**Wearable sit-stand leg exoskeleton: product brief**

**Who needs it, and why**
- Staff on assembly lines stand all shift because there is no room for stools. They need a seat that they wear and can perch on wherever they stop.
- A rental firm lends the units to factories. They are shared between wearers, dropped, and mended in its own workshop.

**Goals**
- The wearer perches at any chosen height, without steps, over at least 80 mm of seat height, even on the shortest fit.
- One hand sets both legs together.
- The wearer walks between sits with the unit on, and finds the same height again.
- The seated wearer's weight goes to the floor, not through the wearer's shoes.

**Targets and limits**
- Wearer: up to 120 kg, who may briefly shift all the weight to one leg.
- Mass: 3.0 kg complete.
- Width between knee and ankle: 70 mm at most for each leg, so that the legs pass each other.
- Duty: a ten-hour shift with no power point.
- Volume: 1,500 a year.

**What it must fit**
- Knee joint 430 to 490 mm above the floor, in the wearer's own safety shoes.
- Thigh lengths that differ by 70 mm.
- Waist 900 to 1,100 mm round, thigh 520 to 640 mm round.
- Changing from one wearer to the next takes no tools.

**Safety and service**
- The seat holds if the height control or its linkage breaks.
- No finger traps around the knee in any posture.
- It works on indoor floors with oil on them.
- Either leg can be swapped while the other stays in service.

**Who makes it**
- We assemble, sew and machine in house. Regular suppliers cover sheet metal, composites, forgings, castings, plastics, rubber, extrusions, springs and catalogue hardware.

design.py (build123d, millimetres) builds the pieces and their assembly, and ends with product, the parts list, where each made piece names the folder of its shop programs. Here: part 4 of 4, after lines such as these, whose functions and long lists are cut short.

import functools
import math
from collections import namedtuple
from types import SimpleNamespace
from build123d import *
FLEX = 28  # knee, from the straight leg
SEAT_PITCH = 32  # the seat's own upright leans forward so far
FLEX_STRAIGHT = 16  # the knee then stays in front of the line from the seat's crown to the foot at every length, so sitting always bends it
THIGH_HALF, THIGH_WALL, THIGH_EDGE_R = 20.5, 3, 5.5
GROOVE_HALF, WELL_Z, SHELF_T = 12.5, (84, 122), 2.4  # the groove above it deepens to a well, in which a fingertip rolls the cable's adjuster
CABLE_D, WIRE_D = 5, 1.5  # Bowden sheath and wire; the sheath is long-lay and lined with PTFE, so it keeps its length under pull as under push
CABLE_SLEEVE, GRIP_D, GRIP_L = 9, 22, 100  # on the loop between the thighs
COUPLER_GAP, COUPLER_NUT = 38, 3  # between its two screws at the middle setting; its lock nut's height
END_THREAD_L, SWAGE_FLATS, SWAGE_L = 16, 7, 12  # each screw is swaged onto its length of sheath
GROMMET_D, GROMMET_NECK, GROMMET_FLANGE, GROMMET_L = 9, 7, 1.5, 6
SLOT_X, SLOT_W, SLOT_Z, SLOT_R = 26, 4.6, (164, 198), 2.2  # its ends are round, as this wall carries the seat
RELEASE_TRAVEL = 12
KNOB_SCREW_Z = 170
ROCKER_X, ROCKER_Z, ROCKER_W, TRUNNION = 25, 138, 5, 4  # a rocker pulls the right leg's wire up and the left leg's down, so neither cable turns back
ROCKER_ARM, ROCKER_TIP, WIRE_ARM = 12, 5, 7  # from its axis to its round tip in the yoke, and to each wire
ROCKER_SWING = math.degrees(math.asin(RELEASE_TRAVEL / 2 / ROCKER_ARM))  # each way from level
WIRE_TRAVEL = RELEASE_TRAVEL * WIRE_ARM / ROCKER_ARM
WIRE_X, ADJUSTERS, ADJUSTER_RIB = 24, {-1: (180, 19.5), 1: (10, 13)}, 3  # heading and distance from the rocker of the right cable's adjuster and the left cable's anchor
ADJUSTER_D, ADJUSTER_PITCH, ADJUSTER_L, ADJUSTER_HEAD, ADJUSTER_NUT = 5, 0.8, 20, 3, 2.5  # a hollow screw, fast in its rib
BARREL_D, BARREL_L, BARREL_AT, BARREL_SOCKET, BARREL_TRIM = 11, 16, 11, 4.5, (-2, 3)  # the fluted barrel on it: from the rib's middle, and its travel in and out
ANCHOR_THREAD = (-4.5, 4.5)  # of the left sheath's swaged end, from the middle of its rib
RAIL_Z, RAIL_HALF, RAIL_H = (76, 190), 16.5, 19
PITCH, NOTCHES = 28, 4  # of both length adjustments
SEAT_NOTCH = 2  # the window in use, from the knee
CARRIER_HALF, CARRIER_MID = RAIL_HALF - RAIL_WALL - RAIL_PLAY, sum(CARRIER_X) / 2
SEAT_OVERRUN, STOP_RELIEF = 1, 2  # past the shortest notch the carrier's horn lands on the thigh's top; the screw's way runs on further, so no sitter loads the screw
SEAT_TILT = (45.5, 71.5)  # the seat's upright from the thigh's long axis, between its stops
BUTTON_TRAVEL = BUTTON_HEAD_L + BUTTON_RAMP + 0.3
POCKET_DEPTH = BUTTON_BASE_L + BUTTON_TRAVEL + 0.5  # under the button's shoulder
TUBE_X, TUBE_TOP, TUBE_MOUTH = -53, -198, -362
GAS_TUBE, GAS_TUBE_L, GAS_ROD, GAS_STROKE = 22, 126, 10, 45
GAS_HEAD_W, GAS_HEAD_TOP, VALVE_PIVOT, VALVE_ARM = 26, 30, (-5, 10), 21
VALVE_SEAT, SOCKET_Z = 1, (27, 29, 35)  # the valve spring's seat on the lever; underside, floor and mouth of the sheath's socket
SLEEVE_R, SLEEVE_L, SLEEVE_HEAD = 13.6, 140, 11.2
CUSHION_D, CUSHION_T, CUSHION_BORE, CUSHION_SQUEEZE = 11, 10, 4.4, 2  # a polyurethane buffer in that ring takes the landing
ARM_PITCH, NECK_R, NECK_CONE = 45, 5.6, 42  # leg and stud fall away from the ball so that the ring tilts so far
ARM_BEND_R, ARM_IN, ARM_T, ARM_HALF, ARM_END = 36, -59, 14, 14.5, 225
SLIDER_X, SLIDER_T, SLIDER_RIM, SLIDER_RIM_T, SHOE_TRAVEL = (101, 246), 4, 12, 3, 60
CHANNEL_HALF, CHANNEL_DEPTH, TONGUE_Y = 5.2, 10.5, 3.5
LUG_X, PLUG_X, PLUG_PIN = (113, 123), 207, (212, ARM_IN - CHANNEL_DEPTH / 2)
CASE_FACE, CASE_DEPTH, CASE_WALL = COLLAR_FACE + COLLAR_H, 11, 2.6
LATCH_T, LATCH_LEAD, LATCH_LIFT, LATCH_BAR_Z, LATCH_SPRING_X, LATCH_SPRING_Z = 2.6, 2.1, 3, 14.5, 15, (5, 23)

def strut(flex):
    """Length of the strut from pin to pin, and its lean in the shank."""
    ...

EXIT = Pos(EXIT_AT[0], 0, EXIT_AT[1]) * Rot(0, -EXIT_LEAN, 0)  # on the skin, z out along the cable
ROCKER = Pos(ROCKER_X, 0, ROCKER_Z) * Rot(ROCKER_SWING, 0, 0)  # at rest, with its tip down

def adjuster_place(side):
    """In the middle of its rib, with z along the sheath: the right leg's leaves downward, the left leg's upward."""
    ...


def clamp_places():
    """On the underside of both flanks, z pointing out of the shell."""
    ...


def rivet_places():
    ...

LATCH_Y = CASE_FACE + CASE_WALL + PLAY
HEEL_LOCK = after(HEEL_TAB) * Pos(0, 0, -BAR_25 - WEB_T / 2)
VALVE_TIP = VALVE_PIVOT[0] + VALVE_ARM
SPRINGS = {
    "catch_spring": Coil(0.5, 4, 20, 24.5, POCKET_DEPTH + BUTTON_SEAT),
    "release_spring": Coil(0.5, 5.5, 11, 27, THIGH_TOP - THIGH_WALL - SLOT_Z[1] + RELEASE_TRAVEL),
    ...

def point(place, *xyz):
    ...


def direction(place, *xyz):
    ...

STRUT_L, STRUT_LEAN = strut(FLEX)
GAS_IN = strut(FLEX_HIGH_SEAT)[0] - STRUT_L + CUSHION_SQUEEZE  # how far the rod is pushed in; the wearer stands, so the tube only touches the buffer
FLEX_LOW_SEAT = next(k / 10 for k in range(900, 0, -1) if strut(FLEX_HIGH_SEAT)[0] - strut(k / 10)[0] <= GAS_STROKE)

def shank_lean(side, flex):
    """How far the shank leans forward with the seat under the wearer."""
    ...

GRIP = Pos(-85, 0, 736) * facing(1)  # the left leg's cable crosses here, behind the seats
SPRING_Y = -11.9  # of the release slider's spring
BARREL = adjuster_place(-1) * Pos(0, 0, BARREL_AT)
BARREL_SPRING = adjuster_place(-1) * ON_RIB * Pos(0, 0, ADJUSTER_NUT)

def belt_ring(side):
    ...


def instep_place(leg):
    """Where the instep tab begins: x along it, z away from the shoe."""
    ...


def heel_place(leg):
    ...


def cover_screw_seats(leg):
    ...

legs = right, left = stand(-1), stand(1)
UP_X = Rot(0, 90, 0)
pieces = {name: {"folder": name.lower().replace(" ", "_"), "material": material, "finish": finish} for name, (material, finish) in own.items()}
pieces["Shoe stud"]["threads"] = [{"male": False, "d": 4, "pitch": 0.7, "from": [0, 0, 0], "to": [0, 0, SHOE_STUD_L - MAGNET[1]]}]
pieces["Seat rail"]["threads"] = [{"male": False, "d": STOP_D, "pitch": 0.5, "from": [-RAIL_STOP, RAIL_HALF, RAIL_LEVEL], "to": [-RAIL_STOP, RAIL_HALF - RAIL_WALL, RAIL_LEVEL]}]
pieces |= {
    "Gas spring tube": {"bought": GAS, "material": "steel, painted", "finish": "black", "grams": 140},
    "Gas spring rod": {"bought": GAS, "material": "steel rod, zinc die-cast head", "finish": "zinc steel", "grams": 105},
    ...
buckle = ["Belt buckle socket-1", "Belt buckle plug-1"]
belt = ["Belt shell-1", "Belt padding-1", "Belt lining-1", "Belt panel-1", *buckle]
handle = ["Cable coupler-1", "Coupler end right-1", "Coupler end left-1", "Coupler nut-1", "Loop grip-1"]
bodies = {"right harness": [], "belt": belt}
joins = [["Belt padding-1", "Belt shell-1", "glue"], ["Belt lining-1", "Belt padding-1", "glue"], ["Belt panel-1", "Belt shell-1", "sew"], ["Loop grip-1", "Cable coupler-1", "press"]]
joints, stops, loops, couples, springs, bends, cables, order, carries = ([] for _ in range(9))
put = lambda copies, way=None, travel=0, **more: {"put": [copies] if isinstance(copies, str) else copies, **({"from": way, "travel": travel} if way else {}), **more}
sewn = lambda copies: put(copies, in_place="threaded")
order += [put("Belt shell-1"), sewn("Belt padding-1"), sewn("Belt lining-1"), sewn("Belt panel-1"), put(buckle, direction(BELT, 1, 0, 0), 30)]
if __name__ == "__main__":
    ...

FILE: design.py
    for leg in legs:
        n, s, hand = leg.index + 1, leg.side, leg.name
        one = lambda name: f"{name}-{n}"
        some = lambda name, count: [f"{name}-{leg.index * count + k + 1}" for k in range(count)]
        body = lambda name: f"{hand} {name}"
        arm, near_shell = f"Shoe arm {hand}-1", "Thigh shell release-1" if s < 0 else "Thigh shell right-1"
        straps = [f"Thigh strap {where} {hand}-1" for where in ("outer", "inner")]
        carrier, loop_tape = ("Seat carrier-1", "Thigh loop tape-1") if s < 0 else ("Seat carrier left-1", "Thigh loop tape left-1")
        (seat_catch, leg_catch), (seat_spring, leg_spring), (hanger_lock, heel_lock) = some("Catch button", 2), some("Catch spring", 2), some("Ladder lock", 2)
        clamps, washers = some("Strap clamp", 2), some("Seat washer", 2)
        bushes, rivets, (seat_stop, leg_stop), (stud_pin, plug_pin) = some("Knee bush", 2), some("Strap rivet", 4), some("Stop screw", 2), some("Spring pin", 2)
        belt += [*map(one, ("Belt loop", "Belt ring", "Side strap", "Belt tab", "Belt hook tape", "Belt loop tape", "Belt strap", "Belt keeper",
                            "Hanger loop", "Vest socket", "Hanger webbing", "Hanger buckle plug", "Hanger buckle socket", "Hanger strap")), hanger_lock]
        bodies |= {body(name): copies for name, copies in {
            "seat": [one("Seat shell"), one("Seat pad"), *straps, one("Thigh tab"), one("Thigh hook tape"), loop_tape, *clamps, *rivets, one("Seat screw"), *washers, one("Seat nut")],
            "carrier": [carrier, one("Seat buffer"), seat_spring],
            "seat catch": [seat_catch],
            "thigh": [near_shell, one("Thigh shell left"), *some("Shell screw", 3), one("Seat rail"), *some("Rail screw", 3), *some("Rail nut", 3), *bushes, one("Eye pin"), seat_stop, one("Cable grommet")],
            "shank": [one("Shank"), one("Shank cover"), *some("Cover screw", 4), one("Stop buffer"), one("Knee pin"), one("Anchor pin"), leg_stop, one("Stop insert")],
            "gas rod": [one("Gas spring rod"), one("Valve spring")], "gas tube": [one("Gas spring tube")], "valve lever": [one("Gas spring lever")], "sleeve": [one("Strut sleeve"), one("Strut buffer")],
            "inner leg": [one("Inner leg"), one("Foot stud"), one("Foot"), stud_pin, one("Swivel ball"), leg_spring],
            "leg catch": [leg_catch],
            "arm": [arm, one("Ball retainer"), one("Arm plug"), plug_pin, one("Arm spring")],
            "slider": [one("Arm slider"), one("Shoe stud"), one("Stud screw"), one("Magnet")],
            "harness": [one("Coupling case"), one("Shoe plate"), one("Shoe pad"), one("Case magnet"), *some("Case screw", 4), *some("Latch spring", 2), one("Sole strap"), one("Heel tab"), heel_lock, one("Heel strap"),
                        one("Instep tab"), one("Instep ring"), one("Instep strap"), one("Instep hook tape"), one("Instep loop tape")],
            "latch": [one("Coupling latch"), one("Pull tab")]}.items()}
        seams = [
            (one("Belt loop"), "Belt panel-1"), (one("Side strap"), "Belt shell-1"), (one("Belt tab"), one("Side strap")), (one("Belt hook tape"), one("Belt tab")), (one("Belt loop tape"), "Belt shell-1"),
            (one("Belt strap"), "Belt shell-1"), (one("Belt keeper"), one("Belt strap")), (one("Hanger loop"), "Belt panel-1"), (one("Thigh tab"), straps[1]), (one("Thigh hook tape"), straps[1]), (loop_tape, straps[0]),
            *[(one(name), one("Shoe plate")) for name in ("Shoe pad", "Sole strap", "Heel tab", "Instep tab")], (one("Heel strap"), one("Sole strap")), (one("Instep strap"), one("Heel strap")),
            (one("Instep hook tape"), one("Instep strap")), (one("Instep loop tape"), one("Instep strap")),
            # Eyes that are sewn shut round a bar
            (one("Belt loop"), one("Belt ring")), (one("Hanger loop"), one("Vest socket")), (one("Hanger loop"), hanger_lock), (one("Hanger webbing"), one("Hanger buckle plug")),
            (one("Hanger strap"), one("Hanger buckle socket")), (one("Hanger strap"), one("Seat shell")),
            (one("Heel tab"), heel_lock), (one("Instep tab"), one("Instep ring")), (one("Pull tab"), one("Coupling latch"))]
        threaded = [[one("Belt strap"), buckle[leg.index], "linked"], [one("Hanger webbing"), hanger_lock, "linked"], [one("Heel strap"), heel_lock, "tie"]]  # wound round an adjuster's middle bar, and pinched under its end bar
        joins += [
            *[[*pair, "sew"] for pair in seams], *threaded,
            [one("Seat pad"), one("Seat shell"), "glue"], [one("Seat buffer"), carrier, "glue"], [one("Stop buffer"), one("Shank"), "glue"], [one("Strut buffer"), one("Strut sleeve"), "press"],
            [bushes[0], near_shell, "press"], [bushes[1], one("Thigh shell left"), "press"], [one("Knee pin"), one("Shank"), "press"], [one("Anchor pin"), one("Shank"), "press"],
            [one("Foot"), one("Foot stud"), "overmould"], [stud_pin, one("Foot stud"), "press"], [plug_pin, arm, "press"], [one("Ball retainer"), arm, "weld"],
            [one("Stop insert"), one("Shank"), "press"],  # hot, so that the plastic flows into its knurl
            [one("Magnet"), one("Shoe stud"), "glue"], [one("Case magnet"), one("Shoe plate"), "glue"]]

        def joint(name, kind, on, moves, place, axis, span=None, **more):
            joints.append({"name": body(name), "type": kind, "on": on if on == "belt" else body(on), "moves": moves if moves == "belt" else body(moves), "at": point(place, 0, 0, 0), "axis": direction(place, *axis),
                           **({"range": span} if span else {}), **more})

        def limb_joint(name, kind, upper, lower, place, axis, span, **more):
            """The chain rises through the right leg and comes down the left. A value means the same move on both."""
            joint(name, kind, *((lower, upper) if s < 0 else (upper, lower)), place, [s * v for v in axis], span, lifted=True, **more)

        X, Y, Z = (1, 0, 0), (0, 1, 0), (0, 0, 1)
        seat_tilt = SEAT_PITCH + FLEX - leg.lean  # the seat's upright, from the thigh's long axis
        tilt, knee = [seat_tilt - a for a in reversed(SEAT_TILT)], [FLEX_STRAIGHT - FLEX, FLEX_LOW_SEAT - FLEX]
        seat_slide, telescope = [(SEAT_NOTCH + 1 - NOTCHES) * PITCH, SEAT_NOTCH * PITCH + SEAT_OVERRUN], [0, (NOTCHES - 1) * PITCH]
        lock, lowest = [one("Gas spring tube"), one("Gas spring rod")], {body("gas spring"): GAS_IN - GAS_STROKE}
        # "load" is the wearer, whose body moves and holds these joints
        limb_joint("hip", "hinge", "belt", "seat", leg.bar, Y, [-45, 30], flexes=one("Hanger strap"), holds_by="load")
        limb_joint("seat tilt", "hinge", "seat", "carrier", leg.seat, Y, tilt, holds_by="load")
        limb_joint("seat slide", "slide", "carrier", "thigh", leg.thigh * Pos(CARRIER_MID, 0, RAIL_Z[1] - 30), Z, seat_slide, after={body("seat catch"): -BUTTON_TRAVEL}, holds_by=[seat_catch, one("Seat rail")])
        limb_joint("knee", "hinge", "thigh", "shank", leg.shank, Y, knee, after=lowest, holds_by=lock)
        limb_joint("telescope", "slide", "shank", "inner leg", leg.tube * Pos(0, 0, TUBE_MOUTH + 30), Z, telescope, after={body("leg catch"): -BUTTON_TRAVEL}, holds_by=[leg_catch, one("Shank")])
        limb_joint("ankle", "ball", "inner leg", "arm", Pos(leg.arm.position), Y, {"turn": [-ARM_PITCH, ARM_PITCH], "tilt": [-35, 35], "lean": [-20, 20]}, holds_by="load")
        limb_joint("shoe slide", "slide", "arm", "slider", leg.slider * Pos(sum(SLIDER_X) / 2, ARM_IN, 0), X, [0, SHOE_TRAVEL])
        limb_joint("shoe coupling", "hinge", "slider", "harness", leg.coupling * Pos(0, CASE_FACE, 0), (0, -s, 0), [-45, 45], holds_by="load")
        joint("strut pivot", "hinge", "shank", "gas rod", leg.rod, Y)
        joint("gas spring", "slide", "gas rod", "gas tube", leg.rod * Pos(0, 0, GAS_HEAD_TOP + GAS_STROKE), Z, [GAS_IN - GAS_STROKE, GAS_IN], after={body("knee"): knee[0]}, holds_by=lock, lifted=True)
        joint("free swing", "slide", "gas tube", "sleeve", leg.sleeve * Pos(0, 0, -SLEEVE_L / 2), Z, [-CUSHION_SQUEEZE, strut(FLEX_STRAIGHT)[0] - STRUT_L + GAS_STROKE - GAS_IN], after=lowest, holds_by="load", lifted=True)
        joint("valve", "hinge", "gas rod", "valve lever", leg.rod * Pos(VALVE_PIVOT[0], 0, VALVE_PIVOT[1]), (0, -1, 0), [0, math.ceil(math.degrees(WIRE_TRAVEL / VALVE_ARM))])
        joint("seat catch", "slide", "carrier", "seat catch", leg.catch, Z, [-BUTTON_TRAVEL, 0])
        joint("leg catch", "slide", "inner leg", "leg catch", leg.button, Z, [-BUTTON_TRAVEL, 0])
        joint("latch", "slide", "harness", "latch", leg.coupling * Pos(0, LATCH_Y, 8), Z, [0, LATCH_LIFT])
        loops.append({"between": [body("sleeve"), body("thigh")], "at": point(leg.sleeve, 0, 0, 0), "axis": [0, 1, 0]})
        stops += [{"joint": body(name), "at": at, "between": pair} for name, at, pair in [
            ("knee", knee[0], [one("Thigh shell left"), one("Stop buffer")]), ("knee", knee[1], [one("Strut sleeve"), one("Gas spring tube")]),
            *[("seat tilt", at, [one("Seat shell"), carrier]) for at in tilt], ("seat slide", seat_slide[0], [seat_stop, carrier]), ("seat slide", seat_slide[1], [one("Thigh shell left"), carrier]),
            ("telescope", telescope[0], [leg_stop, one("Inner leg")]), ("telescope", telescope[1], [one("Shank"), one("Inner leg")])]]
        couples.append({"follows": body("valve"), "drive": "rocker", "ratio": math.degrees(WIRE_TRAVEL / VALVE_ARM) / (2 * ROCKER_SWING), "cable": True})
        bends += [[one("Seat buffer"), one("Seat shell")], [one("Strut buffer"), one("Gas spring tube")]]
        carries.append({"on": [one("Seat pad")], "newtons": 590})  # half of 120 kg; it goes down the strut to the rubber foot, and the shoe arm takes none of it

        def spring(copy, first, second, place, coil):
            springs.append({"copy": copy, "from": [first, point(place, 0, 0, 0)], "to": [second, point(place, 0, 0, SPRINGS[coil].fitted)]})

        spring(seat_spring, body("carrier"), body("seat catch"), leg.catch * Pos(0, 0, -POCKET_DEPTH), "catch_spring")
        spring(leg_spring, body("inner leg"), body("leg catch"), leg.button * Pos(0, 0, -POCKET_DEPTH), "catch_spring")
        spring(one("Valve spring"), body("valve lever"), body("gas rod"), leg.rod * Pos(VALVE_TIP, 0, VALVE_PIVOT[1] + VALVE_SEAT), "valve_spring")
        spring(one("Arm spring"), body("slider"), body("arm"), leg.slider * Pos(LUG_X[1], ARM_IN - CHANNEL_DEPTH / 2, 0) * UP_X, "arm_spring")
        for copy, k in zip(some("Latch spring", 2), (-1, 1)):
            spring(copy, body("latch"), body("harness"), leg.coupling * Pos(k * LATCH_SPRING_X, LATCH_Y + 4.2, LATCH_SPRING_Z[0]), "latch_spring")
        if s < 0:
            bodies["release slider"] = ["Release knob-1", "Release yoke-1", "Knob screw-1"]
            bodies["release rocker"] = ["Release rocker-1"]
            bodies["adjuster barrel"] = ["Adjuster barrel-1"]
            bodies[body("thigh")] += ["Release spring-1", "Cable adjuster-1", "Adjuster spring-1", "Cable anchor-1", *some("Adjuster nut", 3), *handle]
            joints.append({"name": "cable trim", "type": "screw", "on": body("thigh"), "moves": "adjuster barrel", "at": point(leg.thigh * BARREL, 0, 0, 0), "axis": direction(leg.thigh * BARREL, *Z),
                           "pitch": ADJUSTER_PITCH, "range": [360 * way / ADJUSTER_PITCH for way in BARREL_TRIM], "holds_by": ["Adjuster barrel-1", "Adjuster spring-1"]})
            spring("Adjuster spring-1", body("thigh"), "adjuster barrel", leg.thigh * BARREL_SPRING, "adjuster_spring")
            joints.append({"name": "release", "type": "slide", "on": body("thigh"), "moves": "release slider", "at": point(leg.thigh, SLOT_X, -THIGH_HALF + 1.5, KNOB_SCREW_Z + 7), "axis": direction(leg.thigh, *Z), "range": [0, RELEASE_TRAVEL]})
            joints.append({"name": "rocker", "type": "hinge", "on": body("thigh"), "moves": "release rocker", "at": point(leg.thigh * ROCKER, 0, 0, 0), "axis": direction(leg.thigh, -1, 0, 0), "range": [0, 2 * ROCKER_SWING]})
            loops.append({"between": ["release slider", "release rocker"], "type": "slot", "at": point(leg.thigh * ROCKER, 0, -ROCKER_ARM, 0), "axis": direction(leg.thigh, *X), "along": direction(leg.thigh, *Y)})
            spring("Release spring-1", "release slider", body("thigh"), leg.thigh * Pos(SLOT_X, SPRING_Y, SLOT_Z[1] - RELEASE_TRAVEL), "release_spring")

        # Bowden cables are all the wiring there is: no supply, board or sensor. Both start at the rocker in the right thigh; the left leg's parts at the coupler in the loop.
        # A pull on the loop runs from grommet to grommet through sheath, swaged ends and coupler, and none of it through the wire.
        # Both cables are trimmed on the finished product: the right one at the barrel in the thigh's well, the left one at the coupler.
        # Of the wires' 7 mm each valve needs 4.2, and its spring shuts it if a wire breaks. Each sheath passes behind the knee pin, so bending the knee only bows it
        on = lambda name, place, at, way: [body(name), point(place, *at), direction(place, *Vector(way).normalized())]
        in_thigh = lambda *stations: [on("thigh", leg.thigh, at, way) for at, way in stations]
        DOWN = (0, 0, -1)
        to_head = [*in_thigh(((WIRE_X, -WIRE_ARM, WELL_Z[0] - SHELF_T), DOWN), ((22, -5, 56), (-0.2, 0.12, -1))), on("shank", leg.shank, (-8, 0, 2), (-0.16, 0, -1)), on("shank", leg.shank, (-19.5, 0, -60), (-0.2, 0, -1)),
                   *[on("gas rod", leg.rod, (VALVE_TIP, 0, z), DOWN) for z in (SOCKET_Z[2], SOCKET_Z[1])]]
        to_lever = on("valve lever", leg.rod, (VALVE_TIP, 0, VALVE_PIVOT[1] - 2.5), DOWN)
        neck = [on("thigh", leg.thigh * EXIT, (0, 0, z), (0, 0, -s)) for z in (-THIGH_WALL - GROMMET_FLANGE, GROMMET_L)]
        swage = COUPLER_GAP / 2 + END_THREAD_L
        in_grip = [["right thigh", point(GRIP, 0, 0, s * z), [0, 1, 0]] for z in (GRIP_L / 2, swage + SWAGE_L, swage + 1)]
        if s < 0:
            nipple = lambda side: ["release rocker", point(leg.thigh * ROCKER, WIRE_X - ROCKER_X, side * WIRE_ARM, -side * WIRE_D), direction(leg.thigh * adjuster_place(side), *Z)]
            along = lambda side, *heights: [on("thigh", leg.thigh * adjuster_place(side), (0, 0, z), Z) for z in heights]
            in_barrel = [["adjuster barrel", point(leg.thigh * BARREL, 0, 0, z), direction(leg.thigh * BARREL, *Z)] for z in (BARREL_L - BARREL_SOCKET, BARREL_L)]
            sheath, crossing = [*in_barrel, *to_head], [*along(1, ANCHOR_THREAD[1] + 1, ANCHOR_THREAD[1] + SWAGE_L), *neck, *in_grip]
            wire, left_wire = ([nipple(k), *along(k, ANCHOR_THREAD[0]), *run] for k, run in ((-1, sheath), (1, crossing)))
            sleeve = [neck[1], *in_grip[:2]]
            cables.append({"d": CABLE_D, "finish": "black plastic", "through": crossing})
        else:
            sheath = [*in_grip[::-1], *neck[::-1], *in_thigh(((28.5, -1, 180), (-0.03, -0.1, -1)), (adjuster_place(-1).position, DOWN)), *to_head]
            wire = [*left_wire, *sheath]  # its two lengths hook together in the coupler
            sleeve = [*in_grip[1::-1], neck[1]]
        cables += [{"d": CABLE_D, "finish": "black plastic", "through": sheath}, {"d": WIRE_D, "finish": "steel", "through": [*wire, to_lever]},
                   {"d": CABLE_SLEEVE, "finish": "black fabric", "through": sleeve}]  # braid over the loop

        thigh_way, shank_way, slider_way, case_way = (functools.partial(direction, place) for place in (leg.thigh, leg.shank, leg.slider, leg.coupling))
        NEAR = thigh_way(0, -1, 0)
        slider, rocker = [], []
        if s < 0:
            slider = [put("Release yoke-1", thigh_way(*Y), 30), put("Release knob-1", NEAR, 20), put("Knob screw-1", thigh_way(*Y), 30), put("Release spring-1", thigh_way(*Y), 25)]
            rocker = [put("Release rocker-1", NEAR, 25), put("@adjuster", NEAR, 20), put("@anchor", NEAR, 30)]
            below, tip = thigh_way(*DOWN), direction(leg.thigh * adjuster_place(1), *DOWN)
            order += [{"group": "adjuster", "steps": [put("Cable adjuster-1"), put("Adjuster nut-1", below, 20), put("Adjuster spring-1", below, 20), put("Adjuster barrel-1", below, 12)]},
                      {"group": "anchor", "steps": [put("Cable anchor-1"), put("Adjuster nut-2", tip, 15), put("Adjuster nut-3", tip, 10)]}]
        order += [
            {"group": body("gas spring"), "steps": [put([one("Gas spring rod"), one("Gas spring tube"), one("Gas spring lever")]), put(one("Valve spring"), direction(leg.rod, *X), 15)]},
            {"group": body("sleeve"), "steps": [put(one("Strut sleeve")), put(one("Strut buffer"), direction(leg.rod, *DOWN), 150)]},
            {"group": body("near shell"), "steps": [put(near_shell), put(bushes[0], NEAR, 12), *slider]},
            {"group": body("thigh"), "steps": [
                put(one("Thigh shell left")), put(bushes[1], thigh_way(*Y), 12), *rocker, put(some("Rail nut", 3), NEAR, 12), put(one("Cable grommet"), NEAR, 12), put(one("Eye pin"), NEAR, 25), put("@" + body("sleeve"), NEAR, 45),
                put("@" + body("near shell"), NEAR, 35), put(some("Shell screw", 3), NEAR, 40), put(one("Seat rail"), thigh_way(*X), 10), put(some("Rail screw", 3), thigh_way(*X), 35)]},
            {"group": body("arm"), "steps": [
                put(arm), put(one("Swivel ball"), direction(leg.arm, *Z), 25), put(one("Ball retainer"), direction(leg.arm, *Z), 20),
                {"group": body("slider"), "steps": [put(one("Arm slider")), put(one("Shoe stud"), slider_way(*Y), 10), put(one("Stud screw"), slider_way(0, -1, 0), 25), put(one("Magnet"), slider_way(*Y), 8)]},
                put("@" + body("slider"), slider_way(*X), 165), put(one("Arm spring"), slider_way(*X), 140), put(one("Arm plug"), slider_way(*X), 80), put(plug_pin, slider_way(*Z), 30)]},
            {"group": body("foot"), "steps": [put(one("Foot stud")), put(one("Foot"), shank_way(0, 0, -1), 15)]},
            {"group": body("inner leg"), "steps": [
                put("@" + body("foot")), put("@" + body("arm"), shank_way(*Z), 70), put(one("Inner leg"), shank_way(*Z), 35), put(stud_pin, shank_way(0, -s, 0), 25),
                put(leg_spring, shank_way(-1, 0, 0), 25), put(leg_catch, shank_way(-1, 0, 0), 20)]},
            {"group": body("seat"), "steps": [
                put(one("Seat shell")), sewn(straps[0]), sewn(loop_tape), sewn(straps[1]), sewn(one("Thigh hook tape")), sewn(one("Thigh tab")),
                *[put(copy, direction(leg.seat * place, *Z), 12) for copy, place in zip(clamps + rivets, clamp_places() + rivet_places())], put(one("Seat pad"), direction(leg.seat, *Z), 20),
                {"group": body("carrier"), "steps": [put(carrier), put(one("Seat buffer"), thigh_way(*X), 15), put(seat_spring, thigh_way(0, s, 0), 25), put(seat_catch, thigh_way(0, s, 0), 20)]},
                put("@" + body("carrier"), thigh_way(-1, 0, 0), 45), put(washers[0], thigh_way(0, s, 0), 15), put(one("Seat screw"), thigh_way(0, s, 0), 60),
                put(washers[1], thigh_way(0, -s, 0), 15), put(one("Seat nut"), thigh_way(0, -s, 0), 15)]},
            {"group": body("harness"), "steps": [
                {"group": body("latch"), "steps": [put(one("Coupling latch")), sewn(one("Pull tab"))]},
                put(one("Coupling case")), put("@" + body("latch"), case_way(*Y), 15), put(some("Latch spring", 2), case_way(*Y), 15), put(one("Case magnet"), case_way(*Y), 8), put(one("Shoe plate"), case_way(*Y), 10),
                put(some("Case screw", 4), case_way(*Y), 15), put(one("Shoe pad"), case_way(*Y), 10), sewn(one("Sole strap")),
                put(heel_lock, direction(heel_place(leg) * HEEL_LOCK, *DOWN), 15), sewn(one("Heel tab")), sewn(one("Heel strap")),
                put(one("Instep ring"), direction(instep_place(leg), *Z), 15), *[sewn(one(name)) for name in ("Instep tab", "Instep strap", "Instep loop tape", "Instep hook tape")]]},
            {"group": body("shank"), "steps": [put(one("Shank")), put(one("Stop insert"), shank_way(*Y), 8), put(one("Stop buffer"), shank_way(*Z), 12)]},
            {"group": body("knee"), "steps": [  # the cable is hooked to the gas spring's head in the open, before the shank goes over it
                put("@" + body("thigh")), put("@" + body("gas spring"), direction(leg.rod, *DOWN), 150), put("@" + body("shank"), shank_way(*X), 90),
                put(one("Anchor pin"), shank_way(0, s, 0), 40), put(one("Knee pin"), shank_way(0, s, 0), 55), put(one("Shank cover"), shank_way(-1, 0, 0), 110),
                *[put(copy, direction(seat, *Z), 15) for copy, seat in zip(some("Cover screw", 4), cover_screw_seats(leg))]]},
            {"group": body("strut"), "steps": [put("@" + body("inner leg")), put("@" + body("knee"), shank_way(*Z), 90, aside={leg_catch: shank_way(BUTTON_TRAVEL, 0, 0)}), put(leg_stop, shank_way(*Y), 12)]},
            {"group": body("leg"), "steps": [put("@" + body("seat")), put("@" + body("strut"), thigh_way(0, 0, -1), 120, aside={seat_catch: thigh_way(0, -s * BUTTON_TRAVEL, 0)}), put(seat_stop, thigh_way(*Y), 12)]},
            {"group": body("leg and harness"), "steps": [put("@" + body("harness")), put("@" + body("leg"), case_way(0, -1, 0), 20, aside={copy: case_way(0, 0, LATCH_LIFT) for copy in bodies[body("latch")]})]},
            put(one("Belt ring"), direction(belt_ring(s), *Z), 20), *[sewn(one(name)) for name in ("Belt loop", "Belt loop tape", "Side strap", "Belt tab", "Belt hook tape", "Belt strap", "Belt keeper")],
            put([one("Vest socket"), hanger_lock], direction(leg.tab, *Z), 20), sewn(one("Hanger loop")),
            put([one("Hanger buckle plug"), one("Hanger buckle socket")], direction(leg.hanger, *Z), 20), sewn(one("Hanger webbing")),
            put("@" + body("leg and harness"), [0, s, 0], 350), sewn(one("Hanger strap"))]
    # Last, the two sheaths are screwed together, their wires are hooked and both cables are trimmed; only then is the grip pushed over the coupler from the left sheath
    LEFT = [0, 1, 0]
    order += [put("Coupler end right-1", [-1, 0, 0], 60), put("Coupler nut-1", LEFT, 15), put("Cable coupler-1", LEFT, 15), put("Coupler end left-1", LEFT, 15), put("Loop grip-1", LEFT, GRIP_L)]

    def posture(leg, flex, seat_pitch, swing=0, **more):
        """One leg's joints with its knee so far bent and its shoe level; swing carries the whole leg forward."""
        lean = shank_lean(leg.side, flex) - leg.lean
        values = {"hip": seat_pitch - SEAT_PITCH - swing, "seat tilt": lean - flex + FLEX - seat_pitch + SEAT_PITCH, "knee": flex - FLEX, "ankle.turn": -lean, **{name.replace("_", " "): v for name, v in more.items()}}
        return {f"{leg.name} {name}": round(v, 2) for name, v in values.items()}

    both = lambda *how, **more: posture(right, *how, **more) | posture(left, *how, **more)
    SIT = 76
    locked = strut(SIT)[0] - STRUT_L + CUSHION_SQUEEZE
    catches = lambda at: {f"{leg.name} {name} catch": at for leg in legs for name in ("seat", "leg")}
    show = [{"move": move, "seconds": seconds} for move, seconds in [
        (catches(-BUTTON_TRAVEL), 0.2), ({f"{leg.name} {name}": PITCH for leg in legs for name in ("seat slide", "telescope")}, 0.6), (catches(0), 0.2),  # fitted to the wearer
        ({"release": RELEASE_TRAVEL}, 0.3), (both(SIT, 8, free_swing=-CUSHION_SQUEEZE), 1.4), ({"release": 0}, 0.3),  # sitting down sets the seat's height
        (both(FLEX_STRAIGHT + 2, 48, gas_spring=locked), 0.9),  # standing up and walking with the lock shut
        (posture(left, 60, 16, swing=8, gas_spring=locked, shoe_slide=40, shoe_coupling=20), 0.7), (posture(left, FLEX_STRAIGHT + 2, 40, swing=18, gas_spring=locked, shoe_slide=0, shoe_coupling=0), 0.6),
        (both(SIT, 8, gas_spring=locked), 1.2)]]  # sitting again at the same height

    product = {
        "name": "Wearable sit-stand leg exoskeleton", "yearly": 1500, "pieces": pieces, "bodies": bodies, "joins": joins, "joints": joints, "stops": stops, "loops": loops, "couples": couples,
        "springs": springs, "bends": bends, "cables": cables, "order": order, "show": show, "carries": carries,
        "drives": [],  # the wearer moves every axis
        "stands": False, "seat": "Seat pad-1",  # it hangs from the wearer, whose own feet keep the balance when seated
        "spec": {"grams": 3000}}
